We are a young company developing a solar-powered, unmanned three-hulled ocean ship. Before we build it, our test crew and first partners need a working boat model at 1:20, for tank and pond trials.

1. Two boats a year. The first must reach its users soon, so nothing may wait for long-lead tooling.
2. Length at most 2.3 m. Width at most 950 mm in every setting, to pass our doors.
3. At most 20 kg ready to float, without payload. Two people carry it.
4. It floats upright in fresh water, draws at most 200 mm, and works outdoors in waves 100 mm high from trough to crest.
5. It cruises at 1 m/s, and steers and reverses by radio.
6. It runs for 3 hours without sun on a 12.8 V supply, drawing 22 W. In full sun its panels supply at least that 22 W.
7. It carries 0.5 kg on an open landing deck at the stern. The load boards from astern and must not slide off forward or sideways.
8. Under way, the crew can take out a list of 8° caused by wind or uneven load. The setting holds with the power off.
9. It reports heading, position and leaks, and shows navigation lamps.
10. One action from outside stops every drive. No moving joint above water may take a finger.
11. It charges with the hull shut, from our 24 V bench supply, which ends in a 3-pin M8 plug. Battery, propulsion and electronics come out without cutting a wire.
12. A small static mock-up of the ship's diving robot hangs in view and can be removed.

The maker is a prototype firm. It has machining, welding, sheet-metal work, woodworking, laminating and 3D printing, and uses outside moulders, foundries, painters and electronics assemblers.

# The design

Positions along the boat (y) run forward from the landing deck's aft edge. Heights (z) run up from the keel.

**What the boat must float, carry and survive**

1. **Design loads.** I size the buoyancy for 16 kg. The parts add up to about 18 kg, an estimate until the first boat is weighed. The handling case is two people who wrongly take the bow and the pad's aft edge. With the centre of mass estimated at y 1,175, the pad then carries 177 N × 530/1,705 = 55 N. A hand may also press the deck's side with 50 N.

**Staying upright and dry**

2. **A submerged hull, not a surface hull.** A surface hull of 2,000 × 150 mm would float 16 litres at 53 mm, but it would meet the waves with 300,000 mm² of waterplane, more than twice that of the two struts. Instead, a 100 mm tube 1,250 mm long displaces 9.8 litres and carries battery and ballast low. Two struts hold the deck's underside at z 250, about 90 mm above the water.

3. **A wide aft strut.** It has about 129,000 mm² of waterplane, so 0.5 kg resting on this strut alone sinks it 4 mm, before the stern's lever counts. A 30 mm strut of the same length would sink about 24 mm. The box also houses the steering gear. The forward strut is a lens of 140 × 30 mm.

4. **Outrigger floats.** Without them the aft strut gives a metacentric radius of only about 23 mm, while the centre of mass lies roughly 100 mm above the centre of buoyancy, so the boat would capsize. Each float is 75 mm across, 1,010 mm long and holds 3.6 litres. They stand 358 mm off the centre line and well forward, so they balance the aft strut in pitch. About two thirds under, they add 2 × 60,000 mm² × (358 mm)²/18 litres, or about 850 mm, to the metacentric radius.

**Taking out a list and holding it**

5. **Hinged arms.** Fixed arms cannot correct a list. Each arm swings ±15° on an 8 mm pin, which raises its float 73 mm or lowers it 63 mm. Set opposite ways, the floats differ by 136 mm over 698 mm, which is 11°.

6. **Lead-screw actuators, not geared motors with brakes.**
   - Needed: a submerged float lifts 35 N. At the raised end, 292 mm from the hinge, that is 10.3 N·m, less about 2 N·m for the arm's weight.
   - Given: 300 N on a 35 mm lever is 10.5 N·m. A 60 mm lever would reach z 241, below the deck's floor.
   - Speed: 6 mm/s on 36 mm is 9.5°/s.
   - Holding: the self-locking screw holds 1,200 N, or 43 N·m. That puts 12 MPa on the more loaded acetal hinge bush and 12 MPa in the two 50 × 1 mm arm tubes.

   A horn meets a block at 16° if the controller misses its limit. Pins end in blind bosses, so none pierces the dry deck; the arm bay itself floods and drains.

**Moving and steering**

7. **Direct drive.** A 12 V motor gives 0.08 N·m at 3,000 rpm, or 25 W. It turns a 65 mm propeller of 45 mm pitch, which advances 2.25 m/s before slip. The propeller stays within the hull's 100 mm profile, so it touches nothing when the boat rests ashore on its hull and one float. At the 0.21 N·m stall the 5 mm shaft sees 12 MPa at its flats. The motor loses about 13 W, so its tail cone is aluminium, cooled by the water; plastic would hold the heat in.

8. **One rudder, ±35°.** On a 56 × 90 mm blade, 1 m/s gives about 3 N. At 16 mm from the stock that is 0.05 N·m, or 0.2 N·m if the propeller's wash doubles the speed. The servo is rated at 0.33 N·m.

**Sun, battery and wiring**

9. **Panels.** Seventeen deck tiles give 30.6 W but only 18.7 V, barely above the charger's 18 V minimum. Eight arm tiles in the same string bring it to 23.1 V and, at the deck tiles' 1.64 A, about 38 W.

10. **Battery.** The 77 Wh lithium iron phosphate pack gives 77/22 = 3.5 h. All drives stalled draw about 11.5 A, behind a 15 A fuse. A pull-out key in the deck's side cuts every drive.

11. **Bought parts and cables.** Motor, servo, actuators, pack, charger, speed controller, radio with position receiver, compass, leak probes, connectors and handles are bought. One made board joins them. Leads go down two trunks through glands, and the wet arm bay is served by M8 sockets. Plugs let the deck lift off.

**Landing deck and what hangs below**

12. **Pad.** It is a 1.5 mm sheet, 284 mm wide, on a folded bearer with skirts 28 mm deep. Under 55 N the skirts alone see 55 × 304/314 = 53 MPa at the transom, and the pad alone, which its screws hold down, 55 × 207/107 = 106 MPa at the aft pair, averaged over its width; the peak beside those screws is to be tested. A 32 mm rail, with a 10 mm strip beneath it, guards three sides and leaves the stern open. The strip is welded to the pad and stiffens it, so its top edge draws the load and sees about 55 × 207/99 = 115 MPa. Weld-softened 5052 yields at about 90 MPa; that edge may take a slight set, so the strip must become 2 mm thick instead of 1.2 mm, which brings it to about 72 MPa. That change isn't in the model yet, and is to be tested too. The robot mock-up hangs from two screws. A bow foil and two open ducts complete the underwater fittings.

**How each family is made**

- Deck, struts, lid and arm skins: 5052 aluminium sheet, laser-cut, folded or rolled, and welded. At two boats a year this needs no moulds. Seams are kept reachable for the torch.
- Hull, arms and floats: sawn 6063 tube. Arm and float joints are sealed and tested before the skins hide them.
- Hull end rings: turned 6061, bored after welding, because weld shrinkage would spoil the 92 mm O-ring bore. Two 3 mm rings there are squeezed 15 %.
- Cones: the nose is acetal and nearly solid, for weight forward; the tail is anodised aluminium.
- Float ends, root guards and bow stem: nylon powder printing, sealed and painted. The stem is plastic so that it does not screen the aerials.
- Shaft, rudder stock, hinge pins and rail: 316 stainless.
- Gaskets: soft closed-cell EPDM, with spacers at the screws that fix the 2 mm gap.

**Order of assembly**

1. Weld the hull tube, rings, trunks and forward strut; bore the rings.
2. Weld on the aft strut and pad bearer; leak-test and paint.
3. Weld deck, lid, arms and the pad's strip; test the arms, then add their skins.
4. Build the drive into the tail cone and close the stern.
5. Load battery and ballast on the nose cone's tray and slide it in.
6. Fit the rudder from below and the steering gear from above, and close its hatch.
7. Screw down the deck, fit the handles and the stem, hang the arms, and fit actuators, lamps and the robot mock-up.
8. Fit electronics, lid, aft cover, pad and rail.
9. Float the boat and set the arms until it lies level.

For service, the battery draws out at the bow, the drive comes out with the tail cone once the rudder has been dropped, and the electronics lie under the lid.

**Check against the brief**

1. Two a year, no long-lead tooling: met.
2. Length: met, 2,082 mm. Width: met, 791 mm level and 853 mm with both floats raised.
3. Mass: to be tested, about 18 kg estimated. The floats then ride about two thirds under, which eats into their reserve. Two people, one on each side, lift it by four webbing handles on the deck's sides, 450 mm behind and 155 mm ahead of the centre of mass, so that nobody reaches for the pad. Each forward handle takes 177 N × 450/605/2 = 66 N. Even with all 177 N on one handle, its slanting ends pull with about 100 N on each M3 screw, or 20 MPa where the nut bears on the 1.2 mm wall; a stiff handle would also pry at that wall.
4. Upright: met by calculation with the arms level. Draught: to be tested, about 160 mm estimated with the arms level; with both floats fully raised the bow would sink after them. The boat trims about the aft strut, so the hull's fore end would go down 1.2 times as far, to about 160 + 1.2 × 73 = 248 mm, past the 200 mm allowed. The controller must therefore hold the floats' mean lift to 15 mm, for 160 + 1.2 × 15 = 178 mm; this limit has still to be written into its software. Fully opposite settings average only 5 mm, but a list can press the lowered float wholly under; the bow then sinks further, perhaps past 200 mm, which is to be tested with a list of 8° taken out; if it does, the floats need more volume. Waves: 90 mm of clearance under the deck against a 50 mm crest; motion to be tested. The robot mock-up hangs only 207 − 160 = 47 mm above the water, so crests reach it, and the hold of its two screws is to be tested with the motion.
5. Speed of 1 m/s: to be tested. Radio steering and reverse: met.
6. Endurance: met at the stated 22 W, 3.5 h. That cruising at 1 m/s draws no more isn't shown: at its rated load the motor alone takes about 38 W, or 77/38 = 2 h, so the draw at that speed must be measured before release. Sun: about 38 W at rated output; the loss from hot and sloping tiles is to be tested.
7. Payload: met. A load flatter than the 31 mm under the rail would slide out beneath the wire, so a strip 10 mm high stands on the pad along the rail's three sides; a full-height one would bar the aft cover's screw, 18 mm above the pad. The pad is no handle. Alone, its edge would spring about 50 mm under the 55 N case; the strip, even at 1.2 mm thick, raises its second moment of area from 80 to about 1,030 mm⁴, which leaves about 4 mm at the sides and more in the middle, an estimate to be tested.
8. List: 11° by geometry, to be tested afloat. Holding without power: met.
9. Heading, position and leaks: met. Lamps: met, red to port and green to starboard.
10. Stop key: met. Finger gaps: met by calculation, 1.5 to 2.5 mm along the arms' long edges and up to about 4 mm at their upper corners. The upper cheek's corners are rounded to 25 mm there; one of 3 mm would pass about 11 mm. With a float fully lowered, its arm would close to about 7 mm from the tip of a bow foil 544 mm wide, above the water, and to 4 mm if it ran on to its block at 16°. The foil is therefore 484 mm wide, which leaves about 29 mm even at the block; a finger needs 25 mm.
11. Shut-hull charging and removal without cutting: met. A 3-pin M8 socket in the deck's port side leads the 24 V to the charger, which takes 18 to 50 V.
12. Robot mock-up: met.

Costs: not costed.

design.py (build123d, millimetres) builds the pieces and their assembly, and ends with product, the parts list, where each made piece names the folder of its shop programs. Its other words: bodies: what moves as one, the first standing still; joins: how the copies of a body hold; joints: a tree, each at 0 in the pose drawn; loops: pins that close a linkage; cables: drawn only; order: each copy with the way it comes from, and how far; show: about six seconds of the product at work; yearly: how many are made in a year; spec: the ratings, loads, sizes and flows of such a product; drives: what moves each axis; tools: tool points with their payload; balances: it walks, flies, swims or balances. Part 1 of 4:

FILE: design.py
"""Solar trimaran tank model: a submerged hull, two struts, a tiled deck and two trimming outriggers.

x runs to starboard, y forward from the aft edge of the helipad, z up from the keel.
The large plates are drawn from that datum, all other pieces round their own origin.
"""

from math import acos, asin, cos, degrees, hypot, radians, sin, sqrt, tan

from build123d import *


# Stock, fits and fastener holes
THIN, SHEET, PLATE = 1.2, 1.5, 3  # aluminium sheet; bends have an inside radius of one thickness
WELD_GAP, BOND_LINE, LEAD_IN = 0.1, 0.2, 0.5
EDGE_BREAK = 0.2  # brushed onto the cut edges of large sheets that a hand meets
CLEAR = {2.5: 2.9, 3: 3.4, 4: 4.5, 5: 5.5}  # ISO 273 clearance holes
CLINCH, BLIND_NUT_THREAD = {3: 4.2, 4: 5.4}, 7.5  # holes for self-clinching nuts; those in the deck's skin are closed behind their thread
INSERT_HOLE, INSERT_L, RIVET_HOLE = 5.6, 8, 3.3  # for M4 heat-set inserts of 6.3 over the knurl, and for 3.2 blind rivets
GLAND_D, GLAND_PITCH, GLAND_BORE, GLAND_THREAD = 12, 1.5, 7, 7  # M12 x 1.5 cable glands
GASKET_T, GASKET_GAP, SPACER_D = 3, 2, {3: 6, 4: 8}  # foam, free and squeezed; spacers at the screws set the gap
SPACER_HOLE = {d: outside + 0.1 for d, outside in SPACER_D.items()}  # the spacers are bonded into their gaskets

# Deck body
DECK_HALF, DECK_BOTTOM, DECK_TOP = 107, 250, 320
STERN_Y, KNUCKLE_Y, BOW_Y = 312, 550, 1680  # the afterdeck narrows and falls aft of the knuckle
TAPER, AFT_FALL, SEAM_RISE = 12, 9.5, 3.5  # degrees
LEDGE_X = 90  # inner edge of the flanges under the lid
LID_SEAL_W, LID_SEAL_T, LID_SEAL_PAD = 6, 4, 12  # the lid's gasket: narrow and thick for the long spans between the clips
LID_Z = DECK_TOP - THIN
LEDGE_Z = LID_Z - GASKET_GAP
FLOOR_Z = DECK_BOTTOM + THIN
FRAME_YS, FRAME_LIP, FRAME_SILL, LIMBER_X, LIMBER_R = (815, 1190), 16, 14, 90, 6
LID_FRAME_YS, LID_FRAME_DEPTH, LID_FRAME_RIM = (569, 1458), 16, 12
LID_PLAY = 1.5  # round the lid's cheeks, for paint and the scatter of two weldments
KNUCKLE_SEAM = 0.9  # between the afterdeck and the deck, so that each cover comes off alone
PILOT_X, PILOT_Z, PILOT_D, PILOT_L, PILOT_FLANGE = 62, 306, 4, 10, (75, 298)  # the afterdeck's pins; its flange's half width and foot
STERN_SCREW_Z, HATCH_LUG = 272, (16, 5, 6)  # the lug's width, its height over the screw and its thickness
CLIP_YS, CLIP_L, CLIP_T, CLIP_W, CLIP_CURL = (664, 1041, 1418), 48, 0.8, 13, 1.2
CLIP_X, CLIP_PITCH = 98.5, 30
LID_SCREWS = [(s * CLIP_X, y + k * CLIP_PITCH / 2) for y in CLIP_YS for s in (1, -1) for k in (-1, 1)]
BOW_SCREW_Y, BOW_TAB = 1656, (40, 34)
STRAP_YS, STRAP_W, STRAP_Z, STRAP_SCREW_ZS, STRAP_RIVET_ZS = (612, 838), 15, (204, 300), (268, 292), (213, 237)
HANDLE_YS, HANDLE_Z, HANDLE_PITCH, HANDLE = (725, 1330), 283, 130, (25, 2, 34)  # the webbing's width and thickness, and the room behind it

# Solar tiles
TILE, TILE_T, TILE_COUNT, TILE_Y, TILE_ROW = (184, 56), 1, 17, 603, 1004  # the first tile's middle, and from there to the last's
TILE_YS = [TILE_Y + TILE_ROW * k / (TILE_COUNT - 1) for k in range(TILE_COUNT)]
ARM_TILE, ARM_TILE_XS, CURVED_TILE_FLAT, CURVED_TILE_ARC = (54, 122), (148, 209), 8, 39
TILE_LEAD_D, LID_LEAD = 4, (36, TILE_YS[-1])  # each row has one lead, potted in a hole under a tile

# Aft strut
STRUT_FLOOR, SKIRT_Z, SKIRT_END, SKIRT_SLIT = 143, 102, 947, 2
SKIRT_RISE = [(540, SKIRT_Z), (385, 124)]  # y and z: the skirt lifts toward the propeller
TOE_L, TOE_H = 22, 14  # the skirt runs on behind the transom
STRUT_ARC_Y, STRUT_ARC_R, TRANSOM_RAKE = 846, 165, 12
HEAD_Z = DECK_BOTTOM - GASKET_GAP  # top of the head plate
STRUT_TOP = HEAD_Z - SHEET
STRUT_IN = DECK_HALF - SHEET - WELD_GAP
HEAD_SCREW_X, HEAD_SCREW_Y, HEAD_SCREW_PITCH, HEAD_NOSE_SCREWS = 84, 580, 70, [(0, 968), (58, 935), (-58, 935)]
HEAD_SCREWS = [*[(s * HEAD_SCREW_X, HEAD_SCREW_Y + HEAD_SCREW_PITCH * k) for k in range(5) for s in (1, -1)], *HEAD_NOSE_SCREWS,
               *[(s * HEAD_SCREW_X / 3, HEAD_SCREW_Y) for s in (1, -1)]]  # all round the strut's gasket
HEAD_WINDOW, HEAD_RIM, RIB_YS, RIB_WINDOW = (140, 592, 932), 18, (686, 826), (160, 60)
HEAD_HOLE = 5  # coarse, for the shrinkage of the strut's welds
STERN_WINDOW_Y, HATCH_Y, HATCH_T, HATCH_INSET = (323, 462), (314.5, 480), 2, 3  # over the steering gear
HATCH_SCREW_YS, HATCH_SCREW_INSET = (322, 372, 422, 471), 10.5
DRAIN_AT, DRAIN_D, DRAIN_PITCH, DRAIN_BOSS, DRAIN_SEAL = (32, 305), 10, 1, (18, 14, 9), (1.5, 1.25)  # the seal free and squeezed
STRUT_PROBE_AT = (-30, 325)

# Lower hull
HULL_D, HULL_WALL, HULL_AFT, HULL_FORE = 100, 1.5, 500, 1750
HULL_Z = HULL_R = HULL_D / 2
TRUNK_YS, TRUNK_D, TRUNK_WALL, TRUNK_Z, TRUNK_CAP_T, TRUNK_GLAND_PCD = (620, 895), 50, 2, (91, 162), 6, 26
SEAL_BORE, MOUTH_D, MOUTH_L, MOUTH_LEAD, RING_PLUG, PRY_NOTCH = 92, 95, 14, 20, 6, (12, 3)  # the end rings; the lead-in is in degrees
SPIGOT_L, SPIGOT_PLAY, PRY_GROOVE = 38, 0.3, (88, 4)
GROOVE_ZS, GROOVE_W, GROOVE_D = (21, 28), 4, 86.9  # O-rings 86 x 3, stretched 1 % and squeezed 15 %
CONE_SCREW_Z, CONE_SCREW_ANGLES = 9, (40, 140, 205, 335)  # uneven, so that a cone fits one way up only
NOSE_THREAD, TAIL_SIDE_THREAD, TAIL_THREAD, PROBE_THREAD = 12, 6.5, 9, 6
NOSE_CONE, NOSE_CONE_RADII = [(HULL_R, -34), (24, -90), (0, -90)], (140, 36)
TAIL_CONE, TAIL_CONE_RADII = [(HULL_R, -30), (9, -112)], (120,)
TAIL_END = TAIL_CONE[-1][1]
CONE_BORE, MOTOR_SEAT, COUPLING_BORE, COUPLING_FLOOR = 72, -30, 52, -61
MOTOR_PLATE_D, MOTOR_PLATE_PCD = CONE_BORE - 0.3, 62
PROBE, PROBE_R = (18, 7, 3), 40
VALVE_D, VALVE_PITCH, VALVE_THREAD, VALVE_SEAT, VALVE_RECESS, VALVE_WAY = 10, 1.5, 20, -70, 25, 30  # the relief valve, sunk in the nose cone's tip

# Fittings on the lower hull
SIDE_TUBE_X, SIDE_TUBE_Z, SIDE_TUBE_D, SIDE_TUBE_Y = 60, 122, 36, (935, 1078)
SIDE_NOSE_D, SIDE_NOSE_L, SIDE_NOSE_COLLAR, SIDE_NOSE_BORE, SIDE_NOSE_PLUG = 20, 53, (24, 10), 14, (SIDE_TUBE_D - 2 * (SHEET + WELD_GAP), 5)
CRADLE_Y, CRADLE_RIM = 1030, 5
SPINE, SPINE_Y = 20, (1212, 1484)
FORE_STRUT_Y, FORE_STRUT_CHORD, FORE_STRUT_T = 1560, 140, 30
FORE_HEAD, FORE_HEAD_Y = (68, 178), 1575
FORE_SCREWS = [(s * 25, y) for y in (1500, 1577, 1654) for s in (1, -1)]
FOIL_T, FOIL_Z, FOIL_KINK, FOIL_TIP, FOIL_TIP_Z, FOIL_WINGLET = 2, 141, 132, 242, 188, 36  # a lowered arm leaves a finger's room at the tip
FOIL_PLAN = [(0, 1432), (85, 1442), (FOIL_TIP - 8, 1560), (FOIL_TIP + 1, 1560),
             (FOIL_TIP + 1, 1640), (FOIL_TIP - 8, 1640), (FOIL_KINK + 8, 1682), (0, 1645)]
POD_Y, POD_Z, POD_DS, POD_LS, POD_BORE, POD_SCREW_PITCH = 1465, 178, (44, 38), (44, 80), 30, 24
POD_BAND_W, POD_BAND_XS, POD_LEAD_X, POD_FLOOR = 4, (36, 74), 24, 16

# Propeller drive; places are along the tail cone, from its shoulder
MOTOR_D, MOTOR_L, MOTOR_BOSS, MOTOR_SCREW_PITCH, MOTOR_SHAFT_D, MOTOR_SHAFT_L = 36, 57, 13, 25, 3.175, 17
PROTECTOR, PROTECTOR_Z = (10, 5, 24), MOTOR_SEAT + PLATE + 28  # on top of the can, at its brush end
THRUST_T, KEEPER_D, KEEPER_BORE, KEEPER_PCD = 1, 35, 6, 27.5
COUPLING_D, COUPLING_L, COUPLING_Z = 16, 24, COUPLING_FLOOR + SHEET + THRUST_T + 0.2
SHAFT_D, SHAFT_Z, SHAFT_THREAD_L, SHAFT_FLAT, FLAT_L, SHAFT_PLAY = 5, (-146, -47), 9, 0.5, 5, 0.03
STERN_TUBE_D, STERN_HEAD_D, STERN_HEAD_L, SHAFT_BUSH, SHAFT_SEAL = 12, 20, 9, (9, 8), (15, 6)
STERN_END, STERN_SEAT, STERN_RING = TAIL_END - 1, COUPLING_FLOOR - STERN_HEAD_L, (15, 3)  # the recess of an O-ring 12 x 2
DOG_D, DOG_L, DOG_Z = 13, 8, STERN_END - THRUST_T - 0.1
PROP_D, PROP_PITCH, PROP_HUB, PROP_Z = 65, 45, (13, 16), DOG_Z - DOG_L

# Steering
STOCK_Y, STOCK_D, STOCK_Z, STOCK_PLAY, RUDDER_RANGE = 332, 6, (50, 209), 0.08, 35
RUDDER_TUBE_D, RUDDER_TUBE_Z, RUDDER_BUSH = 12, (112, 200), (8, 5)
BLADE, BLADE_T, BLADE_LEAD, BLADE_TOP, BLADE_FLAT = (56, 90), 1.5, 12, RUDDER_TUBE_Z[0] - 1.5, 1
RUDDER_BORE, RUDDER_SEAL = 6.5, 1.8  # room under the top bush for an O-ring 6 x 1.2
TILLER_R, TILLER_T, TILLER_HUB, TILLER_Z, STOCK_FLAT = 20, 6, 16, RUDDER_TUBE_Z[1] + 1.1, 0.5
PUSHROD_D, PUSHROD_L, PUSHROD_BEND, PUSHROD_LEG = 3, 60, 4, 13
SERVO_Y, SERVO_CASE, SERVO_AXIS, SERVO_HOLES = STOCK_Y + PUSHROD_L, (20, 40.4), 10.1, (10, 49.5)  # standard servo
SERVO_MID = SERVO_Y + SERVO_CASE[1] / 2 - SERVO_AXIS
HORN_TOP = 16.6
SHELF_Z, SHELF_L, SERVO_PLUG, SERVO_NOTCH = TILLER_Z + TILLER_T - HORN_TOP, 76, (32, 8, 10), (4, 8)
VENT_V = (TILLER_Z + TILLER_T / 2 - STRUT_FLOOR) / cos(radians(TRANSOM_RAKE))  # up the transom; a key reaches the tiller's screw through it

# Battery tray
BULKHEAD_D, BULKHEAD_T = 90, 10  # it passes the end ring, and rides on the keel, clear of the welds on top of the tube
BULKHEAD_Z = HULL_WALL + 0.3 + BULKHEAD_D / 2
TRAY_W, TRAY_L, TRAY_Z, TRAY_SIDE, TRAY_TAB = 60, 340, 19, 18, (44, 30)
TRAY_FORE = HULL_FORE - SPIGOT_L
TRAY_EAR_SCREWS, TRAY_EAR_R, TRAY_GUSSET = (74, 24), 6, (20, 100)
TRAY_SCREW_PITCH, TRAY_SCREW_Z = 26, 36
BALLAST, BALLAST_YS, BALLAST_PITCH, BALLAST_THREAD = (50, 38, 25), (1642, 1684), 28, 10
BATTERY, BATTERY_Y, FUSE_Y = (55, 140, 55), 1550, 1410
BATTERY_PLUG, BATTERY_GRIP, BATTERY_PLUG_Z = (14, 6, 8), (16, 8, 12), 65  # the part that enters the pack's socket, and the part outside

# Arms and floats
ARM_Y, ARM_Z, ARM_D, ARM_WALL, ARM_SPREAD, ARM_SKIN = 1577, 285, 50, 1, 132, 1
ROOT_X, ROOT_TUBE, SLANT_TUBE, LEG_TUBE, ELBOW_R, ELBOW = 103, 168, 52, 29, 50, 45
SHOULDER = Pos(ROOT_X + ROOT_TUBE, 0, ARM_Z - ELBOW_R)  # the centre of the upper bend
KNEE_X = ROOT_X + ROOT_TUBE + ELBOW_R * tan(radians(ELBOW / 2))
SLANT_RUN = (SLANT_TUBE + 2 * ELBOW_R * tan(radians(ELBOW / 2))) * cos(radians(ELBOW))
FLOAT_X, KNEE_Z = KNEE_X + SLANT_RUN, ARM_Z - SLANT_RUN
FLOAT_Z, FLOAT_D, FLOAT_WALL, FLOAT_TUBE = 148, 75, 1, 500
FLOAT_END_L, FLOAT_SHOULDER, FLOAT_BAND, FLOAT_SPIGOT, FLOAT_END_WALL, FOAM_L = 255, 108, 28, 25, 2, 132
HINGE_X, HINGE_Z, HINGE_D, HINGE_BUSH_D, ARM_RANGE = 96, 301, 8, 10, 15
BAY_HALF, ROOT_BAR, ROOT_HALF, ROOT_FILLET, ROOT_BORE, HINGE_BUSH_L = 100, 14, 98.5, 3.5, 9, 9
BOSS_DS, BOSS_L, HINGE_SEAT, HINGE_THREAD = (12, 14), 25, 6, 18  # blind, so that no pin passes into the dry deck
PIN_THREAD, PIN_RELIEF, PIN_SLOT, PIN_PLAY = 10, (4.6, 2), (1.5, 2), 0.04
HINGE_L = PIN_THREAD + HINGE_SEAT + BOW_Y - ARM_Y + BAY_HALF + PIN_SLOT[1]
ROOT_PORT_D, ROOT_PORTS = 4, [(s * ARM_SPREAD / 2, ARM_Z - HINGE_Z - 12) for s in (1, -1)]  # M4, one into each tube
SKIN_DRAIN = 1.5  # between the skins and the float: the room between the skins floods and drains
BAY_AFT = ARM_Y - BAY_HALF
ARM_OPENING = (1483, 253, 316)  # aft end, bottom and top; the arm clears it by a millimetre at its stops
GUARD_GAP = 1.5  # the guards fill that opening, and keep this far from it at every angle of the arm
LOWER_GUARD_XS, LOWER_GUARD_TOP, UPPER_GUARD_ENDS = (-5, 16), -25, (75, 88)  # from the hinge's middle
LEVER_X, LEVER_Y, LEVER_Z, FORK_GAP, EYE_W, PIN_D = 94, 38, 265, 9, 8, 5
ACTUATOR_L, ACTUATOR_H, ROOT_LEAD_Z = 116, 22, 279  # between its pins with the arm level; 101 when closed
ANCHOR_X = LEVER_X - ACTUATOR_L
STOP_ANGLE, STOP_Y, STOP_XS, STOP_Z, STOP_T = ARM_RANGE + 1, -18, (30, 78), 265, 6  # the block that stops an arm both ways
GROMMET_X, GROMMET_Z, GROMMET = 44, 296, (14, 11, 17)  # hole, bore and head; the moulded plugs pass
SOCKET_Z, SOCKET_D, SOCKET_TAIL = 292, 10, 10  # M8 sockets in the arm frame
PLUG_D, PLUG_L, PLUG_TURN, PLUG_ARM = 10, 32, 15, 24  # straight and angled
SOCKET_XS = dict(zip(("port lamp", "port actuator", "port tiles", "radio", "lid tiles", "starboard tiles", "starboard actuator", "starboard lamp"),
                     range(-70, 71, 20)))

# Helipad
PAD_HALF, PAD_L, PAD_WING_Y, PAD_Z = 142, 310, 445, 254
BEARER_AFT, BEARER_FORE, BEARER_DEPTH, BEARER_RAKE, BEARER_TONGUE = 173, 448, 28, 22, 5
PAD_SCREWS = [(0, 297), (96, 400), (-96, 400), (126, 207), (-126, 207)]
RAIL_D, RAIL_X, RAIL_Y, RAIL_H, RAIL_BEND, RAIL_FOOT, RAIL_THREAD, POST_Y = 2.5, 135, (5, 290), 32, 5, 7, 11, 283
PAD_STRIP = (PAD_HALF - 1, RAIL_Y[1] + 1, 10)  # its outer faces and its height, which leaves the afterdeck's screw free

# Nose, lamps and diving robot
NOSE_Z, NOSE_T, NOSE_SIDE = 284, 20, [(0, -27), (65, -27), (86, 6), (70, 28), (0, 28)]  # from its middle on the bow plate
NOSE_SCREW_ZS, NOSE_SLOT, RADIO_L = (NOSE_Z - 19, NOSE_Z + 19), (14, 22, 66), 48
BOW_GROMMETS = [(GROMMET_X, GROMMET_Z), (-GROMMET_X, GROMMET_Z), (0, NOSE_Z)]
LAMP_X, LAMP_Y, LAMP_Z, LAMP_D, LAMP_L, LAMP_BANDS = 108, 1713, 303, 25, 57, (14, 42)
LAMP_GROOVE, LAMP_BORE, LAMP_THREAD, LED_D, LED_SEAT = (22, 2.5), GLAND_D - GLAND_PITCH, 12, 5.1, LAMP_L - 6  # for O-rings 22 x 2
LAMP_DOME, LAMP_DIMPLES, DIMPLE_D = [(LAMP_D / 2, LAMP_L - 7), (6, LAMP_L)], 8, 1.5
CAN_Y, CAN_Z, CAN_D, CAN_L, CAN_STEM, CAN_THREAD = 1729, 282, 26, 58, (11, 22), 11
BRACKET_T, BRACKET_Z, BRACKET_SCREW_XS = 3, (268, 286), (78, 91)
ROV_X, ROV_Y, ROV_Z = 100, 1064, 207  # the diving robot's inboard end, middle and underside
ROV, ROV_DUCT, ROV_FLOAT, ROV_CAN = (72, 34, 29), (22, -27), (23, 32, 24), (19, 28)
ROV_RIB = (5, 3)  # runs inboard from the block's top, over the can
ROV_HANG_X, ROV_HANG_PITCH = 83, 18

# Electrics
BOX, BOX_Y, BOX_WALL, BOX_LID, BOX_GLAND_Z = (126, 160, 42), 1302, 3, 4, 28
BOX_GLAND_XS, BOX_FEET, BOX_LID_SCREWS = (-44, -22, 0, 22, 44), (140, 120), (116, 150)
BOARD, BOARD_T, BOARD_HOLES, BOARD_Z = (106, 100), 1.6, (98, 60), FLOOR_Z + 8
PLUG_Y = 42  # the two rows of plugs, from the board's middle
ESC_AT, ESC, CHARGER_AT, CHARGER, EAR = (48, 1040), (34, 46, 20), (-44, 1050), (56, 76, 22), 5
UNIT_PLUG, UNIT_GRIP, UNIT_PLUG_Z = (24, 6, 6), (26, 9, 14), 10.5  # the part that enters a unit's socket, and the part outside
LINK, LINK_YS = (22, 32, 20), (680, 942)  # the stern's leads and the battery's part here when the deck comes off
PANEL_Z, KEY_Y, KEY_D, TOGGLE_Y, CHARGE_Y = 285, 900, 16, 945, 980  # in the deck's port side
POD_SOCKET_AT = (SHEET + POD_LEAD_X, 1429)

# Ways that a piece's own z can point
DOWN, FORE, AFT, STARBOARD, PORT = Rot(180, 0, 0), Rot(-90, 0, 0), Rot(90, 0, 0), Rot(0, 90, 0), Rot(0, -90, 0)
ON_BASE = (Align.CENTER, Align.CENTER, Align.MIN)
CUT, TRIM = Mode.SUBTRACT, Mode.INTERSECT


def station(y):
    """The plane across the ship at y; it has x and z as its axes and faces aft."""
    return Plane.XZ.offset(-y)


def rounded(points, radii):
    """The edges of a polyline whose inner corners have these radii."""
    points, edges = [Vector(*p) for p in points], []
    start = points[0]
    for before, corner, after, radius in zip(points, points[1:], points[2:], radii):
        back, on = (before - corner).normalized(), (after - corner).normalized()
        if back.dot(on) < -0.999999:
            continue
        half = radians(back.get_angle(on)) / 2
        first, last = (corner + way * (radius / tan(half)) for way in (back, on))
        if (first - start).length > 1e-6:
            edges.append(Edge.make_line(start, first))
        if radius:
            middle = corner + (back + on).normalized() * (radius / sin(half) - radius)
            edges.append(Edge.make_three_point_arc(first, middle, last))
        start = last
    return edges + [Edge.make_line(start, points[-1])]


def outline(points, radii=()):
    """A face within the points; radii round the corners from the second point on."""
    face = Face(Wire(rounded([*points, points[0]], [*radii, *[0] * len(points)])))
    return face if face.normal_at().Z > 0 else -face


def sheet_section(points, thickness, radius=None):
    """The section of a folded sheet. The points run along one face, with the metal on their left."""
    points = [Vector(*p) for p in points]
    ways = [(b - a).normalized() for a, b in zip(points, points[1:])]
    lefts = [Vector(-way.Y, way.X) for way in ways]
    other = [p + (a + b) * (thickness / (1 + a.dot(b))) for p, a, b in zip(points, lefts[:1] + lefts, lefts + lefts[-1:])]
    inside = [a.cross(b).Z > 0 for a, b in zip(ways, ways[1:])]
    radius = radius or thickness
    near, far = ([radius + thickness * (turn == outer) for turn in inside] for outer in (True, False))
    return outline(points + other[::-1], [*near, 0, 0, *far[::-1]])


def cut_edges(sheet, thickness):
    """Where a sheet's two faces meet its cut rim; round holes are left out."""
    normals = {}
    for face in sheet.faces():
        for edge in face.edges():
            normals.setdefault(edge, []).append(face.normal_at(edge @ 0.5))
    square = [edge for edge, ways in normals.items() if abs(ways[0].dot(ways[-1])) < 0.5]
    return [edge for edge in square if not edge.is_closed and abs(edge.length / thickness - 1) > 0.03]


def mirrored(points):
    """A starboard half outline, closed by its port half."""
    return [*points, *[(-x, y) for x, y in points[::-1] if x]]


def circles(plane, spots, diameter):
    with BuildSketch(plane) as sketch:
        with Locations(*spots):
            Circle(diameter / 2)
    return sketch.sketch


def grid(pitch_x, pitch_y, y=0):
    return [(s * pitch_x / 2, y + k * pitch_y / 2) for s in (1, -1) for k in (1, -1)]


def polar(diameter, count, start=0):
    turns = [radians(start + 360 * k / count) for k in range(count)]
    return [(diameter / 2 * cos(a), diameter / 2 * sin(a)) for a in turns]


def turned(points, radii=()):
    """A solid of revolution about z, from its half section in radius and height."""
    with BuildPart() as piece:
        with BuildSketch(Plane.XZ):
            add(outline(points, radii))
        revolve(axis=Axis.Z)
    return piece.part


def tube(diameter, wall, length):
    with BuildPart() as piece:
        with BuildSketch():
            Circle(diameter / 2)
            Circle(diameter / 2 - wall, mode=CUT)
        extrude(amount=length)
    return piece.part


def half_beam(y, inset=0):
    """Half the width of the deck and the aft strut at a station, less an inset square to the side."""
    return min(DECK_HALF - inset, DECK_HALF - (KNUCKLE_Y - y) * tan(radians(TAPER)) - inset / cos(radians(TAPER)))


def seam_z(y):
    """The top edge of the aft strut's sides."""
    return STRUT_TOP + max(KNUCKLE_Y - y, 0) * tan(radians(SEAM_RISE))


def afterdeck_z(y, inset=0):
    """The afterdeck's sloping top, less an inset square to it."""
    return DECK_TOP - (KNUCKLE_Y - y) * tan(radians(AFT_FALL)) - inset / cos(radians(AFT_FALL))


def transom_y(z):
    return STERN_Y - (seam_z(STERN_Y) - z) * tan(radians(TRANSOM_RAKE))


def strut_plan(aft, inset=0):
    """The aft strut in plan, from a station to its ogive nose."""
    half, radius = DECK_HALF - inset, STRUT_ARC_R - inset
    corner = (half, KNUCKLE_Y + inset * tan(radians(TAPER / 2)))
    side = [(half_beam(aft, inset), aft), corner] if aft < KNUCKLE_Y else [(half, aft)]
    with BuildSketch() as plan:
        with BuildLine():
            Polyline((0, aft), *side, (half, STRUT_ARC_Y))
            RadiusArc((half, STRUT_ARC_Y), (0, STRUT_ARC_Y + sqrt(radius**2 - (radius - half) ** 2)), -radius)
            mirror(about=Plane.YZ)
        make_face()
    return plan.sketch


# Deck body


def make_deck_tray(brushed=True):
    with BuildPart() as tray:
        with BuildSketch(station(KNUCKLE_Y)):
            side = [(DECK_HALF, DECK_BOTTOM), (DECK_HALF, LEDGE_Z), (LEDGE_X, LEDGE_Z)]
            add(sheet_section([(-x, z) for x, z in side[::-1]] + side, THIN))
        extrude(amount=BAY_AFT - PLATE - KNUCKLE_Y, dir=(0, 1, 0))
        floor = Plane.XY.offset(DECK_BOTTOM)
        for spots, diameter in (
            (HEAD_SCREWS, HEAD_HOLE),
            ([(0, y) for y in TRUNK_YS], TRUNK_D),  # cable ways
            (floor_studs() + hanger_screws(), CLINCH[3]),
            ([POD_SOCKET_AT], SOCKET_D + 0.2),
        ):
            extrude(circles(floor, spots, diameter), THIN, mode=CUT)
        extrude(circles(Plane.XY.offset(LEDGE_Z), LID_SCREWS, CLINCH[3]), -THIN, mode=CUT)
        extrude(circles(Plane.YZ, [(y, z) for y in STRAP_YS for z in STRAP_SCREW_ZS], CLINCH[3]), DECK_HALF, both=True, mode=CUT)
        handle_spots = [(y + k * HANDLE_PITCH / 2, HANDLE_Z) for y in HANDLE_YS for k in (-1, 1)]
        extrude(circles(Plane.YZ, handle_spots, CLINCH[3]), DECK_HALF, both=True, mode=CUT)
        for y, diameter in ((KEY_Y, KEY_D), (TOGGLE_Y, 6), (CHARGE_Y, SOCKET_D)):
            extrude(circles(Plane.YZ, [(y, PANEL_Z)], diameter + 0.2), -DECK_HALF, mode=CUT)
        if brushed:
            chamfer(cut_edges(tray, THIN), EDGE_BREAK)
    return tray.part


def hanger_screws():
    return [(ROV_HANG_X, ROV_Y + k * ROV_HANG_PITCH / 2) for k in (-1, 1)]


def floor_studs():
    """Where the electronics box, the speed controller and the charger are screwed down."""
    ears = [(x, y + k * (size[1] / 2 + EAR)) for (x, y), size in ((ESC_AT, ESC), (CHARGER_AT, CHARGER)) for k in (-1, 1)]
    return grid(*BOX_FEET, BOX_Y) + ears


def make_afterdeck(brushed=True):
    """A cover over the steering hatch. It slides onto two pins in the aft frame, and one screw holds its stern; water drains out under its sides."""
    front, (half, foot) = KNUCKLE_Y - KNUCKLE_SEAM, PILOT_FLANGE

    def hull_form(inset, past):
        with BuildPart() as form:
            aft, fore = STERN_Y + 2 * THIN - past, KNUCKLE_Y + past
            edge = [(half_beam(aft, inset) + (y - aft) * tan(radians(TAPER)), y) for y in (aft, fore)]
            with BuildSketch(Plane.XY.offset(DECK_BOTTOM - 10)):
                add(outline(mirrored(edge)))
            extrude(amount=100)
            split(bisect_by=slope.offset(-inset), keep=Keep.BOTTOM)
            fillet(form.faces().sort_by(Axis.Z)[-1].edges().sort_by(SortBy.LENGTH)[-2:], 2 * THIN - inset)
        return form.part

    slope = Plane((0, KNUCKLE_Y, DECK_TOP), (1, 0, 0), (0, -sin(radians(AFT_FALL)), cos(radians(AFT_FALL))))
    with BuildPart() as afterdeck:
        add(hull_form(0, 0))
        add(hull_form(THIN, 1), mode=CUT)
        with BuildSketch(Plane.YZ):  # the flange that closes the stern; its corners have bend reliefs
            add(sheet_section([(y, afterdeck_z(y)) for y in (STERN_Y + 20, STERN_Y)] + [(STERN_Y, DECK_BOTTOM)], THIN))
        extrude(amount=half_beam(STERN_Y) - 2.5 * THIN, both=True)
        split(bisect_by=Plane(aft_seam().origin, (1, 0, 0), aft_seam().z_dir).offset(GASKET_GAP), keep=Keep.TOP)
        split(bisect_by=station(front), keep=Keep.TOP)
        with BuildSketch(Plane.XY.offset(foot)):  # room for the forward flange's bend, and a relief on each side of it
            with Locations((0, front)):
                Rectangle(2 * half, 6 * THIN)
                with GridLocations(2 * half + THIN, 0, 2, 1):
                    SlotOverall(8 * THIN, THIN, rotation=90)
        extrude(amount=DECK_TOP - foot, mode=CUT)
        with BuildSketch(Plane.YZ):
            add(sheet_section([(front, foot), *[(y, afterdeck_z(y)) for y in (front, front - 20)]], THIN))
        extrude(amount=half, both=True)
        with BuildSketch(station(front)):
            with Locations((PILOT_X, PILOT_Z)):
                Circle(CLEAR[PILOT_D] / 2)
            with Locations((-PILOT_X, PILOT_Z)):
                SlotCenterToCenter(2, CLEAR[PILOT_D])
        extrude(amount=THIN, mode=CUT)
        extrude(circles(station(STERN_Y), [(0, STERN_SCREW_Z)], CLEAR[3]), -THIN, mode=CUT)
        if brushed:
            chamfer(cut_edges(afterdeck, THIN), EDGE_BREAK)
    return afterdeck.part


def aft_seam():
    """The sloping top of the strut's head plate, with its origin at the knuckle."""
    return Plane((0, KNUCKLE_Y, HEAD_Z), (1, 0, 0), (0, sin(radians(SEAM_RISE)), cos(radians(SEAM_RISE))))


def frame_outline():
    half = DECK_HALF - THIN - WELD_GAP
    return outline(mirrored([(half - 2, FLOOR_Z), (half, FLOOR_Z + 2), (half, LEDGE_Z - 2 * THIN)]))


def make_aft_frame():
    """Closes the deck's aft end; it is seal-welded all round."""
    with BuildPart() as frame:
        with BuildSketch(station(0)):
            add(frame_outline())
            with Locations(*[(s * (LEDGE_X + DECK_HALF - 2 * THIN) / 2, LEDGE_Z - 2 * THIN) for s in (1, -1)]):  # up under the tray's ledges
                Rectangle(DECK_HALF - LEDGE_X - 3 * THIN, 2 * (THIN - WELD_GAP))
        extrude(amount=-THIN)
        with BuildSketch(Plane.YZ):  # the lip carries the lid's gasket
            add(sheet_section([(FRAME_LIP, LEDGE_Z), (0, LEDGE_Z), (0, LEDGE_Z - 8)], THIN))
        extrude(amount=LEDGE_X - 0.5, both=True)
    return frame.part


def make_deck_frame():
    """Open above, so that the cables are laid in and the lid's frame passes."""
    with BuildPart() as frame:
        with BuildSketch():
            add(frame_outline())
            with Locations((0, FLOOR_Z + FRAME_SILL)):
                RectangleRounded(2 * LEDGE_X + 1, DECK_TOP - DECK_BOTTOM, 10, align=(Align.CENTER, Align.MIN), mode=CUT)
            with Locations((LIMBER_X, FLOOR_Z), (-LIMBER_X, FLOOR_Z)):
                Circle(LIMBER_R, mode=CUT)
        extrude(amount=THIN)
    return frame.part


def make_arm_frame():
    with BuildPart() as frame:
        with BuildSketch():
            with Locations((0, (DECK_BOTTOM + LEDGE_Z) / 2)):
                RectangleRounded(2 * DECK_HALF, LEDGE_Z - DECK_BOTTOM, 2 * THIN)
            with Locations((HINGE_X, HINGE_Z), (-HINGE_X, HINGE_Z)):
                Circle(BOSS_DS[0] / 2 + WELD_GAP, mode=CUT)
            with Locations(*[(x, SOCKET_Z) for x in SOCKET_XS.values()]):
                Circle(SOCKET_D / 2 + 0.1, mode=CUT)
        extrude(amount=PLATE)
    return frame.part


def make_gasket_sill():
    """The arm frame's lip: it carries the forward run of the lid's gasket. It is seal-welded to the frame and both ledges, and dressed flush."""
    with BuildPart() as sill:
        Box(2 * (LEDGE_X - WELD_GAP), FRAME_LIP - PLATE, SHEET, align=(Align.CENTER, Align.MAX, Align.MAX))
    return sill.part


def make_hinge_boss():
    """Seal-welded into the arm frame; its mouth is at z = 0."""
    spigot, body = BOSS_DS
    steps = [(HINGE_D, 0), (spigot, 0), (spigot, PLATE), (body, PLATE), (body, BOSS_L), (0, BOSS_L),
             (0, HINGE_THREAD), (6, HINGE_THREAD), (6, HINGE_SEAT), (HINGE_D, HINGE_SEAT)]  # M6 behind an H7 seat
    return turned([(d / 2, z) for d, z in steps])


def make_bow_plate():
    """The floor of the arm bay and the deck's blunt bow, with a tab for the lid."""
    half, neck = DECK_HALF - THIN, DECK_HALF - THIN - LID_PLAY
    with BuildPart() as plate:
        with BuildSketch(Plane.YZ):
            add(sheet_section([(BAY_AFT, DECK_BOTTOM), (BOW_Y, DECK_BOTTOM), (BOW_Y, LID_Z)], PLATE))
        extrude(amount=half, both=True)
        with BuildSketch(station(BOW_Y)):  # room for the tab's bend, and a relief on each side of it
            with Locations((0, LID_Z)):
                Rectangle(BOW_TAB[0], 4 * PLATE)
                with GridLocations(BOW_TAB[0] + PLATE, 0, 2, 1):
                    SlotOverall(6 * PLATE, PLATE, rotation=90)
        extrude(amount=PLATE, mode=CUT)
        with BuildSketch(station(BOW_Y)):  # room for the lid's cheeks, with a chamfer that leads them in and clears their welds
            add(outline([(half, ARM_Z), (half, LID_Z), (neck - PLATE, LID_Z), (neck, LID_Z - PLATE), (neck, ARM_Z)]))
            mirror(about=Plane.YZ)
        extrude(amount=PLATE, mode=CUT)
        with BuildSketch(Plane.YZ):
            add(sheet_section([(BOW_Y, LID_Z - 4 * PLATE), (BOW_Y, LID_Z), (BOW_Y - BOW_TAB[1], LID_Z)], PLATE))
        extrude(amount=BOW_TAB[0] / 2, both=True)
        extrude(circles(Plane.XY.offset(LID_Z), [(0, BOW_SCREW_Y)], 3), -PLATE, mode=CUT)  # M3
        extrude(circles(Plane.XY.offset(DECK_BOTTOM), FORE_SCREWS, CLEAR[4]), PLATE, mode=CUT)
        for spots, diameter in (
            ([(HINGE_X, HINGE_Z), (-HINGE_X, HINGE_Z)], HINGE_D),  # H7
            ([(0, z) for z in NOSE_SCREW_ZS], CLEAR[4]),
            (BOW_GROMMETS, GROMMET[0]),  # cable ways
            (bracket_screws(), 3),  # M3
        ):
            extrude(circles(station(BOW_Y), spots, diameter), PLATE, mode=CUT)
    return plate.part


def bracket_screws():
    return [(s * x, sum(BRACKET_Z) / 2) for s in (1, -1) for x in BRACKET_SCREW_XS]


def bay_cheek(start, bottom, top):
    """The deck's side round an arm, in two halves so that the arm goes in from above."""
    aft, low, high = ARM_OPENING
    fore = 2 * ARM_Y - aft
    with BuildPart() as cheek:
        with BuildSketch():
            with Locations((start, bottom)):
                Rectangle(BOW_Y - start, top - bottom, align=Align.MIN)
            add(outline([(ARM_Y, low), (fore, low), (fore, high), (aft, high), (aft, low)], [ARM_D / 2] * 4), mode=CUT)
        extrude(amount=THIN)
    return cheek.part


def make_lower_cheek():
    return bay_cheek(BAY_AFT, DECK_BOTTOM, ARM_Z)


def make_upper_cheek():
    return bay_cheek(BAY_AFT + LID_PLAY, ARM_Z + LID_PLAY, LID_Z)


def make_actuator_lug():
    height = LEVER_Z - DECK_BOTTOM - PLATE
    with BuildPart() as lug:
        with BuildSketch():
            add(outline([(-22, -height), (7, -height), (7, 7), (-6, 7)], [0, 5, 5]))
            Circle(PIN_D / 2 + 0.1, mode=CUT)
        extrude(amount=PLATE / 2, both=True)
    return lug.part


def make_stop_block():
    """The arm's horn meets its top when the float is up, and its outboard end when the float is down."""
    with BuildPart() as block:
        with BuildSketch():
            with Locations((STOP_XS[0], DECK_BOTTOM + PLATE)):
                Rectangle(STOP_XS[1] - STOP_XS[0], STOP_Z - DECK_BOTTOM - PLATE, align=Align.MIN)
        extrude(amount=STOP_T / 2, both=True)
    return block.part


def make_deck_lid(brushed=True):
    with BuildPart() as lid:
        with BuildSketch():
            with Locations((0, (KNUCKLE_Y + BOW_Y) / 2)):
                RectangleRounded(2 * DECK_HALF, BOW_Y - KNUCKLE_Y, 1)
            with Locations(*LID_SCREWS, (0, BOW_SCREW_Y)):
                Circle(CLEAR[3] / 2, mode=CUT)
            with Locations(LID_LEAD):
                Circle(TILE_LEAD_D / 2, mode=CUT)
        extrude(amount=THIN)
        if brushed:
            chamfer(cut_edges(lid, THIN), EDGE_BREAK)
    return lid.part


def make_lid_frame():
    """Four flanges under the lid keep it flat on its gasket between the clips. The origin is on the lid's underside."""
    half, (aft, fore), corner = LEDGE_X - 2, LID_FRAME_YS, 4
    with BuildPart() as frame:
        with BuildSketch(station(aft + corner)):
            add(sheet_section([(half, -LID_FRAME_DEPTH), (half, 0), (-half, 0), (-half, -LID_FRAME_DEPTH)], THIN))
        extrude(amount=aft - fore + 2 * corner)
        with BuildSketch(Plane.YZ):
            add(sheet_section([(fore, -LID_FRAME_DEPTH), (fore, 0), (aft, 0), (aft, -LID_FRAME_DEPTH)], THIN))
        extrude(amount=half - corner, both=True)
        with BuildSketch():
            with Locations((0, (aft + fore) / 2)):
                RectangleRounded(2 * (half - LID_FRAME_RIM), fore - aft - 2 * LID_FRAME_RIM, 12)
        extrude(amount=-THIN, mode=CUT)
    return frame.part


def make_lid_gasket():
    """Its ends lie in the middle of the aft frame's lip and of the sill. It widens round each spacer."""
    margin = (FRAME_LIP - LID_SEAL_W) / 2
    width, aft, fore = 2 * CLIP_X + LID_SEAL_W, KNUCKLE_Y + margin, BAY_AFT - margin
    with BuildPart() as gasket:
        with BuildSketch():
            with Locations((0, (aft + fore) / 2)):
                RectangleRounded(width, fore - aft, 2)
                RectangleRounded(width - 2 * LID_SEAL_W, fore - aft - 2 * LID_SEAL_W, 4, mode=CUT)
            with Locations(*LID_SCREWS):
                Circle(LID_SEAL_PAD / 2)
                Circle(SPACER_HOLE[3] / 2, mode=CUT)
        extrude(amount=LID_SEAL_T)
    return gasket.part


def make_edge_clip():
    """A leaf with a rolled knuckle along the deck's edge; the origin lies between its screws."""
    reach, outer = CLIP_W - 5, CLIP_CURL + CLIP_T
    with BuildPart() as clip:
        with BuildSketch(Plane.XZ):
            with Locations((reach, outer)):
                Circle(outer)
                Circle(CLIP_CURL, mode=CUT)
                Rectangle(outer, outer, align=Align.MAX, mode=CUT)
            with Locations((reach, 0)):
                Rectangle(CLIP_W, CLIP_T, align=(Align.MAX, Align.MIN))
        extrude(amount=CLIP_L / 2, both=True)
        extrude(circles(Plane.XY, [(0, CLIP_PITCH / 2), (0, -CLIP_PITCH / 2)], CLEAR[3]), CLIP_T, mode=CUT)
    return clip.part


def make_side_strip():
    with BuildPart() as strap:
        with BuildSketch():
            with Locations((0, sum(STRAP_Z) / 2)):
                RectangleRounded(STRAP_W, STRAP_Z[1] - STRAP_Z[0], 1.5)
            with Locations(*[(0, z) for z in STRAP_SCREW_ZS]):
                Circle(CLEAR[3] / 2, mode=CUT)
            with Locations(*[(0, z) for z in STRAP_RIVET_ZS]):
                Circle(RIVET_HOLE / 2, mode=CUT)
        extrude(amount=SHEET)
    return strap.part


# Aft strut


def make_starboard_strut_side(brushed=True):
    low = SKIRT_RISE[-1][1]
    aft = transom_y(low) - TOE_L - 5
    quarter = Plane((DECK_HALF, KNUCKLE_Y, 0), (sin(radians(TAPER)), cos(radians(TAPER)), 0), (cos(radians(TAPER)), -sin(radians(TAPER)), 0))
    stern = [(transom_y(DECK_TOP), DECK_TOP), (transom_y(low + TOE_H), low + TOE_H), (transom_y(low) - TOE_L + TOE_H / 2, low + TOE_H),
             (transom_y(low) - TOE_L, low), (aft - 5, low), (aft - 5, DECK_TOP)]
    inner = STRUT_ARC_R - SHEET
    sweep = degrees(acos((STRUT_ARC_R - DECK_HALF + WELD_GAP / 2) / inner))
    with BuildPart() as side:
        with BuildSketch(Plane.XY.offset(SKIRT_Z)):
            add(sheet_section([(half_beam(aft), aft), (DECK_HALF, KNUCKLE_Y), (DECK_HALF, SKIRT_END)], SHEET))
        extrude(amount=seam_z(aft) - SKIRT_Z)
        slit = STRUT_FLOOR - SKIRT_SLIT
        with BuildSketch(Plane.YZ):  # ahead of the slit only the skirt runs straight on
            add(outline([(SKIRT_END, SKIRT_Z), (SKIRT_END, slit), (STRUT_ARC_Y - 4, slit), (STRUT_ARC_Y - 4, STRUT_FLOOR),
                         (STRUT_ARC_Y, STRUT_FLOOR), (STRUT_ARC_Y, STRUT_TOP), (KNUCKLE_Y, STRUT_TOP), (aft, seam_z(aft)),
                         (aft, low), *SKIRT_RISE[::-1]], [2, 0.9, 0.9]))
        extrude(amount=DECK_HALF + 1, mode=TRIM, dir=(1, 0, 0))
        with BuildSketch(quarter):  # the raked end and its toe, cut square
            add(outline([((y - KNUCKLE_Y) / cos(radians(TAPER)), z) for y, z in stern], [3, 3]))
        extrude(amount=2 * SHEET, both=True, mode=CUT)
        extrude(circles(Plane.YZ, [(y, z) for y in STRAP_YS for z in STRAP_RIVET_ZS], RIVET_HOLE), DECK_HALF, mode=CUT)
        with BuildSketch(station(STRUT_ARC_Y)):
            with Locations((DECK_HALF, STRUT_FLOOR)):
                Rectangle(SHEET, STRUT_TOP - STRUT_FLOOR, align=(Align.MAX, Align.MIN))
        revolve(axis=Axis((DECK_HALF - STRUT_ARC_R, STRUT_ARC_Y, 0), (0, 0, 1)), revolution_arc=sweep)
        if brushed:  # the top edge lies in the head's weld
            chamfer([edge for edge in cut_edges(side, SHEET) if edge.center().Z < STRUT_TOP - 1], EDGE_BREAK)
    return side.part


def make_port_strut_side(brushed=True):
    return mirror(make_starboard_strut_side(brushed), Plane.YZ)


def transom_plane():
    """The transom's aft face, with its origin under the floor."""
    rake = radians(TRANSOM_RAKE)
    return Plane((0, transom_y(STRUT_FLOOR), STRUT_FLOOR), (1, 0, 0), (0, -cos(rake), sin(rake)))


def make_transom():
    height = (seam_z(STERN_Y + 2 * SHEET) - STRUT_FLOOR) / cos(radians(TRANSOM_RAKE))
    edge = [(half_beam(transom_y(STRUT_FLOOR) + v * sin(radians(TRANSOM_RAKE)), SHEET + WELD_GAP), v) for v in (0, height)]
    with BuildPart() as transom:
        with BuildSketch():
            add(outline(mirrored(edge)))
            with Locations((0, VENT_V)):
                Circle(GLAND_D / 2 + 0.1, mode=CUT)
        extrude(amount=-SHEET)
    return transom.part


def make_strut_floor():
    with BuildPart() as floor:
        with BuildSketch():
            add(strut_plan(transom_y(STRUT_FLOOR + SHEET) + SHEET + WELD_GAP, SHEET + WELD_GAP))
            with Locations(*[(0, y) for y in TRUNK_YS]):
                Circle(TRUNK_D / 2 + WELD_GAP, mode=CUT)
            with Locations((0, STOCK_Y)):
                Circle(RUDDER_TUBE_D / 2 + WELD_GAP, mode=CUT)
            with Locations(DRAIN_AT):
                Circle(DRAIN_BOSS[1] / 2 + WELD_GAP, mode=CUT)
        extrude(amount=SHEET)
    return floor.part


def make_drain_boss():
    """Its shoulder lies under the floor, and its top is flush with the floor's inside."""
    body, spigot, length = DRAIN_BOSS
    steps = [(DRAIN_D, -length), (body, -length), (body, 0), (spigot, 0), (spigot, SHEET), (DRAIN_D, SHEET)]  # M10 x 1
    return turned([(d / 2, z) for d, z in steps])


def make_strut_rib():
    height = STRUT_TOP - STRUT_FLOOR - SHEET
    with BuildPart() as rib:
        with BuildSketch():
            with Locations((0, height / 2)):
                RectangleRounded(2 * STRUT_IN, height, 3)
                RectangleRounded(*RIB_WINDOW, 15, mode=CUT)
            with Locations((LIMBER_X, 0), (-LIMBER_X, 0)):
                Circle(LIMBER_R, mode=CUT)
        extrude(amount=SHEET)
    return rib.part


def head_window():
    width, aft, fore = HEAD_WINDOW
    with BuildSketch() as window:
        with Locations((0, (aft + fore) / 2)):
            RectangleRounded(width, fore - aft, 45)
    return window.sketch


def stern_window():
    """The opening over the steering gear."""
    return outline([(0, STERN_WINDOW_Y[0]), *mirrored([(half_beam(y, HEAD_RIM), y) for y in STERN_WINDOW_Y])], [8] * 4)


def hatch_plane():
    """The sloping top of the head plate, with y counted as on the level."""
    return Plane(aft_seam().location * Pos(0, -KNUCKLE_Y, 0))


def hatch_screws():
    return [(s * half_beam(y, HATCH_SCREW_INSET), y) for y in HATCH_SCREW_YS for s in (1, -1)] + [(0, HATCH_SCREW_YS[-1])]


def make_strut_head(brushed=True):
    fore = STRUT_ARC_Y + STRUT_ARC_R
    with BuildPart() as head:
        with BuildSketch(Plane.YZ):
            add(sheet_section([(STERN_Y, seam_z(STERN_Y)), (KNUCKLE_Y, STRUT_TOP), (fore, STRUT_TOP)], SHEET))
        extrude(amount=DECK_HALF + 1, both=True)
        with BuildSketch(Plane.XY.offset(STRUT_TOP - 1)) as plan:
            add(strut_plan(STERN_Y - 1))
            fillet(plan.vertices().filter_by_position(Axis.Y, KNUCKLE_Y - 1, KNUCKLE_Y + 1), 2 * SHEET)  # follows the sides' fold
            add(head_window(), mode=CUT)
            add(stern_window(), mode=CUT)
            with Locations(*HEAD_SCREWS):
                Circle(CLINCH[4] / 2, mode=CUT)
        extrude(amount=30, mode=TRIM)
        extrude(circles(hatch_plane(), hatch_screws(), CLINCH[3]), 2 * SHEET, both=True, mode=CUT)
        if brushed:
            chamfer(cut_edges(head, SHEET), EDGE_BREAK)
    return head.part


def make_strut_gasket():
    with BuildPart() as gasket:
        with BuildSketch():
            add(strut_plan(KNUCKLE_Y + 0.2))
            add(head_window(), mode=CUT)
            with Locations(*HEAD_SCREWS):
                Circle(SPACER_HOLE[4] / 2, mode=CUT)
        extrude(amount=GASKET_T)
    return gasket.part


def make_stern_gasket():
    """Seals the hatch; the afterdeck rests on its rim, and drains ahead of it."""
    with BuildPart() as gasket:
        with BuildSketch():
            add(outline(mirrored([(half_beam(y), y) for y in (STERN_Y - 0.5, HATCH_Y[1] + HATCH_INSET)])))
            add(stern_window(), mode=CUT)
            with Locations(*hatch_screws()):
                Circle(SPACER_HOLE[3] / 2, mode=CUT)
        extrude(amount=GASKET_T)
    return gasket.part

def make_steering_hatch():
    with BuildPart() as hatch:
        with BuildSketch():
            add(outline([(0, HATCH_Y[0]), *mirrored([(half_beam(y, HATCH_INSET), y) for y in HATCH_Y])], [4] * 4))
            with Locations(*hatch_screws()):
                Circle(CLEAR[3] / 2, mode=CUT)
        extrude(amount=HATCH_T)
    return hatch.part


def make_hatch_lug():
    """Stands on the steering hatch, against the afterdeck's stern. The origin is at the mouth of its thread."""
    width, top, thick = HATCH_LUG
    foot = (hatch_plane().location * Pos(0, HATCH_Y[0], GASKET_GAP + HATCH_T)).position.Z - STERN_SCREW_Z
    with BuildPart() as lug:
        with BuildSketch():
            add(outline([(-width / 2, foot), (width / 2, foot), (width / 2, top), (-width / 2, top)], [0, 3, 3]))
            Circle(3 / 2, mode=CUT)  # M3
        extrude(amount=-thick)
    return lug.part


def make_servo_shelf():
    with BuildPart() as shelf:
        with BuildSketch():
            add(outline(mirrored([(half_beam(SERVO_MID + y, SHEET + WELD_GAP), y) for y in (-SHELF_L / 2, SHELF_L / 2)])))
            RectangleRounded(SERVO_CASE[0] + 0.6, SERVO_CASE[1] + 0.6, 0.5, mode=CUT)
            with Locations((0, SERVO_CASE[1] / 2)):  # the servo's lead passes here
                SlotOverall(2 * SERVO_NOTCH[1], SERVO_NOTCH[0], rotation=90, mode=CUT)
            with Locations(*grid(*SERVO_HOLES)):
                Circle(3 / 2, mode=CUT)  # M3
            with GridLocations(80, 0, 2, 1):
                Circle(16, mode=CUT)
        extrude(amount=-PLATE)
    return shelf.part


# Helipad


def pad_notch(gap):
    """The starboard half of the notch that fits round the aft strut, from its open end."""
    return [(half_beam(y, -gap), y) for y in (PAD_WING_Y, transom_y(PAD_Z - PLATE) - gap)]


def make_helipad(brushed=True):
    notch = pad_notch(0.6)
    with BuildPart() as pad:
        with BuildSketch():
            edge = [(0, 0), (PAD_HALF, 0), (PAD_HALF, PAD_L), (notch[0][0] + 5, PAD_WING_Y), *notch]
            add(outline(mirrored(edge), [1.5, 20, 1.5, 0, 0, 0, 0, 1.5, 20, 1.5]))
            with Locations(*PAD_SCREWS):
                Circle(CLEAR[3] / 2, mode=CUT)
            with Locations(*[(s * RAIL_X, y) for s in (1, -1) for y in (RAIL_Y[0], POST_Y)]):
                Circle(CLEAR[2.5] / 2, mode=CUT)
        extrude(amount=-SHEET)
        if brushed:
            chamfer(cut_edges(pad, SHEET), EDGE_BREAK)
    return pad.part


def bearer_web_y():
    """The forward face of the bearer's web, whose foot meets the raked transom."""
    return transom_y(PAD_Z - SHEET - BEARER_DEPTH) - WELD_GAP


def make_pad_bearer(brushed=True):
    """On each side two skirts are welded to the web between them, and the forward one to the strut: one beam from end to end."""
    fold, web = 2 * THIN, bearer_web_y()
    knee, tip = Vector(PAD_HALF - THIN, web + WELD_GAP), Vector(half_beam(BEARER_FORE, -WELD_GAP), BEARER_FORE)  # the forward skirt's inner face
    way = (tip - knee).normalized()
    out = way.cross(Vector(0, 0, 1))
    folds = [(Vector(PAD_HALF - fold, BEARER_AFT + 1), Vector(PAD_HALF - fold, web - SHEET - WELD_GAP)),
             (knee - out * THIN, tip - out * THIN - way * BEARER_TONGUE)]
    edge = [(PAD_HALF - fold, BEARER_AFT), *[(point.X, point.Y) for point in (folds[0][1], *folds[1])]]
    with BuildPart() as bearer:
        with BuildSketch():
            add(outline(mirrored([(0, BEARER_AFT), *edge, (half_beam(edge[-1][1], -WELD_GAP), edge[-1][1]), pad_notch(WELD_GAP)[1]])))
            with Locations(*PAD_SCREWS):
                Circle(CLINCH[3] / 2, mode=CUT)
            with Locations((RAIL_X, POST_Y), (-RAIL_X, POST_Y)):
                Circle(CLEAR[2.5] / 2, mode=CUT)
            with Locations((0, 235)):
                RectangleRounded(190, 84, 20, mode=CUT)
        extrude(amount=-THIN)
        for start, end in folds:
            run = end - start
            with BuildSketch(Plane(start, run.cross(Vector(0, 0, 1)), -run)):
                add(sheet_section([(fold, -BEARER_DEPTH), (fold, 0), (-0.3, 0)], THIN))
            extrude(amount=-run.length)
        with BuildSketch(Plane(tip, way, out)):  # the tongue that runs on past the fold to the strut
            with Locations((0, -BEARER_DEPTH)):
                Rectangle(BEARER_TONGUE, BEARER_DEPTH - fold - THIN, align=(Align.MAX, Align.MIN))
        extrude(amount=THIN)
        with BuildSketch(Plane.YZ):  # the skirt's raked end
            add(outline([(BEARER_AFT, -4), (BEARER_AFT + 1, -4), (BEARER_AFT + BEARER_RAKE, -BEARER_DEPTH), (BEARER_AFT, -BEARER_DEPTH)]))
        extrude(amount=PAD_HALF, mode=CUT)
        split(bisect_by=Plane.YZ)
        mirror(about=Plane.YZ)
        if brushed:  # the skirts' short ends lie in welds
            chamfer([edge for edge in cut_edges(bearer, THIN) if edge.length > BEARER_DEPTH], EDGE_BREAK)
    return bearer.part


def make_bearer_web(brushed=True):
    """Ties the bearer's skirts to each other and to the transom; its ends lie flush with them. The origin is on the bearer's top."""
    with BuildPart() as web:
        with BuildSketch():
            add(outline(mirrored([(PAD_HALF, -BEARER_DEPTH), (PAD_HALF, -3 * THIN), (PAD_HALF - 2 * THIN, -THIN)])))
        extrude(amount=SHEET)
        if brushed:
            chamfer(cut_edges(web, SHEET), EDGE_BREAK)
    return web.part


def wire_form(points, diameter, radius):
    with BuildPart() as wire:
        path = Wire(rounded(points, [radius] * len(points)))
        with BuildSketch(Plane(points[0], z_dir=Vector(*points[1]) - Vector(*points[0]))):
            Circle(diameter / 2)
        sweep(path=path)
    return wire.part


def make_pad_strip(brushed=True):
    """Stands on the pad under the rail, and stops a load that is too flat for the wire."""
    side, fore, high = PAD_STRIP
    with BuildPart() as strip:
        with BuildSketch():
            add(sheet_section([(side, RAIL_Y[0]), (side, fore), (-side, fore), (-side, RAIL_Y[0])], THIN))
        extrude(amount=high)
        if brushed:  # the foot lies in welds
            chamfer([edge for edge in cut_edges(strip, THIN) if edge.center().Z > 1], EDGE_BREAK)
    return strip.part


def make_pad_rail():
    side = [(RAIL_X, RAIL_Y[0], -RAIL_FOOT), (RAIL_X, RAIL_Y[0], RAIL_H), (RAIL_X, RAIL_Y[1], RAIL_H)]
    return wire_form(side + [(-x, y, z) for x, y, z in side[::-1]], RAIL_D, RAIL_BEND)


def make_rail_post():
    with BuildPart() as post:
        Cylinder(RAIL_D / 2, RAIL_FOOT + RAIL_H - RAIL_D / 2, align=ON_BASE)
    return post.part


# Lower hull, along its own z


def make_hull_tube():
    """It begins ahead of the aft end ring."""
    with BuildPart() as hull:
        with Locations((0, 0, SPIGOT_L)):
            add(tube(HULL_D, HULL_WALL, HULL_FORE - HULL_AFT - 2 * SPIGOT_L))
        extrude(circles(Plane.XZ, [(0, y - HULL_AFT) for y in TRUNK_YS], TRUNK_D + 2 * WELD_GAP), HULL_D, mode=CUT)
    return hull.part


def ring_profile(bore=SEAL_BORE):
    """The O-rings clear the screw holes in the wide mouth, and ride up a lead-in; the drawer rides up the ramp at the other end."""
    plug, end = HULL_D - 2 * (HULL_WALL + WELD_GAP), SPIGOT_L + RING_PLUG
    lead, ramp = (MOUTH_D - bore) / 2 / tan(radians(MOUTH_LEAD)), RING_PLUG * (plug - 1 - bore) / (plug - 1 - SEAL_BORE)
    steps = [(MOUTH_D + 2 * LEAD_IN, 0), (HULL_D, 0), (HULL_D, SPIGOT_L), (plug, SPIGOT_L), (plug, end), (plug - 1, end),
             (bore, end - ramp), (bore, MOUTH_L + lead), (MOUTH_D, MOUTH_L), (MOUTH_D, LEAD_IN)]
    return [(d / 2, z) for d, z in steps]


def make_hull_end_ring():
    """Keeps the seal's bore round; it is bored after welding. A screwdriver in either notch prises the cone out."""
    with BuildPart() as ring:
        add(turned(ring_profile()))
        Box(HULL_D, *PRY_NOTCH, align=ON_BASE, mode=CUT)
        for angle in CONE_SCREW_ANGLES:
            extrude(circles(Plane.YZ.rotated((0, 0, angle)), [(0, CONE_SCREW_Z)], CLEAR[4]), HULL_D, mode=CUT)
    return ring.part


def make_trunk():
    return tube(TRUNK_D, TRUNK_WALL, TRUNK_Z[1] - TRUNK_Z[0])


def make_trunk_cap():
    with BuildPart() as cap:
        with BuildSketch():
            Circle(TRUNK_D / 2)
            with Locations(*polar(TRUNK_GLAND_PCD, 3, 90)):
                Circle(GLAND_D / 2, mode=CUT)  # M12 x 1.5
        extrude(amount=TRUNK_CAP_T)
    return cap.part


def spigot_profile():
    """The spigot of both cones, from its end face to the shoulder."""
    r, land = (SEAL_BORE - SPIGOT_PLAY) / 2, (MOUTH_D - SPIGOT_PLAY) / 2
    return [(r - 1, SPIGOT_L), (r, SPIGOT_L - 3), (r, MOUTH_L + 1), (land, MOUTH_L - 1), (land, 0), (HULL_R, 0)]


def hull_cone(outside, radii, inside, thread):
    with BuildPart() as cone:
        add(turned([*spigot_profile(), *outside, *inside], [0, 0, 0, 0, 0, *radii]))
        for z, diameter, width in ((0, *PRY_GROOVE), *[(z, GROOVE_D, GROOVE_W) for z in GROOVE_ZS]):
            with Locations((0, 0, z)):
                add(tube(HULL_D, (HULL_D - diameter) / 2, width), mode=CUT)
        for angle in CONE_SCREW_ANGLES:
            across = Plane.YZ.rotated((0, 0, angle)).offset((MOUTH_D - SPIGOT_PLAY) / 2)
            extrude(circles(across, [(0, CONE_SCREW_Z)], 4), -thread, mode=CUT)  # M4, blind
    return cone.part


def make_hull_nose_cone():
    """Nearly solid: its weight is wanted right forward. A bore leads the hull's air to the relief valve in its tip."""
    with BuildPart() as cone:
        add(hull_cone(NOSE_CONE, NOSE_CONE_RADII, [(0, SPIGOT_L)], NOSE_THREAD))
        extrude(circles(Plane.XY.offset(SPIGOT_L), grid(*TRAY_EAR_SCREWS), 4), -NOSE_THREAD, mode=CUT)  # M4
        with Locations(Pos(0, 0, NOSE_CONE[-1][1]) * DOWN):
            CounterBoreHole(VALVE_D / 2, VALVE_RECESS / 2, VALVE_SEAT - NOSE_CONE[-1][1])  # M10
        extrude(circles(Plane.XY.offset(VALVE_SEAT + VALVE_THREAD), [(0, 0)], VALVE_WAY), SPIGOT_L - VALVE_SEAT, mode=CUT)
    return cone.part
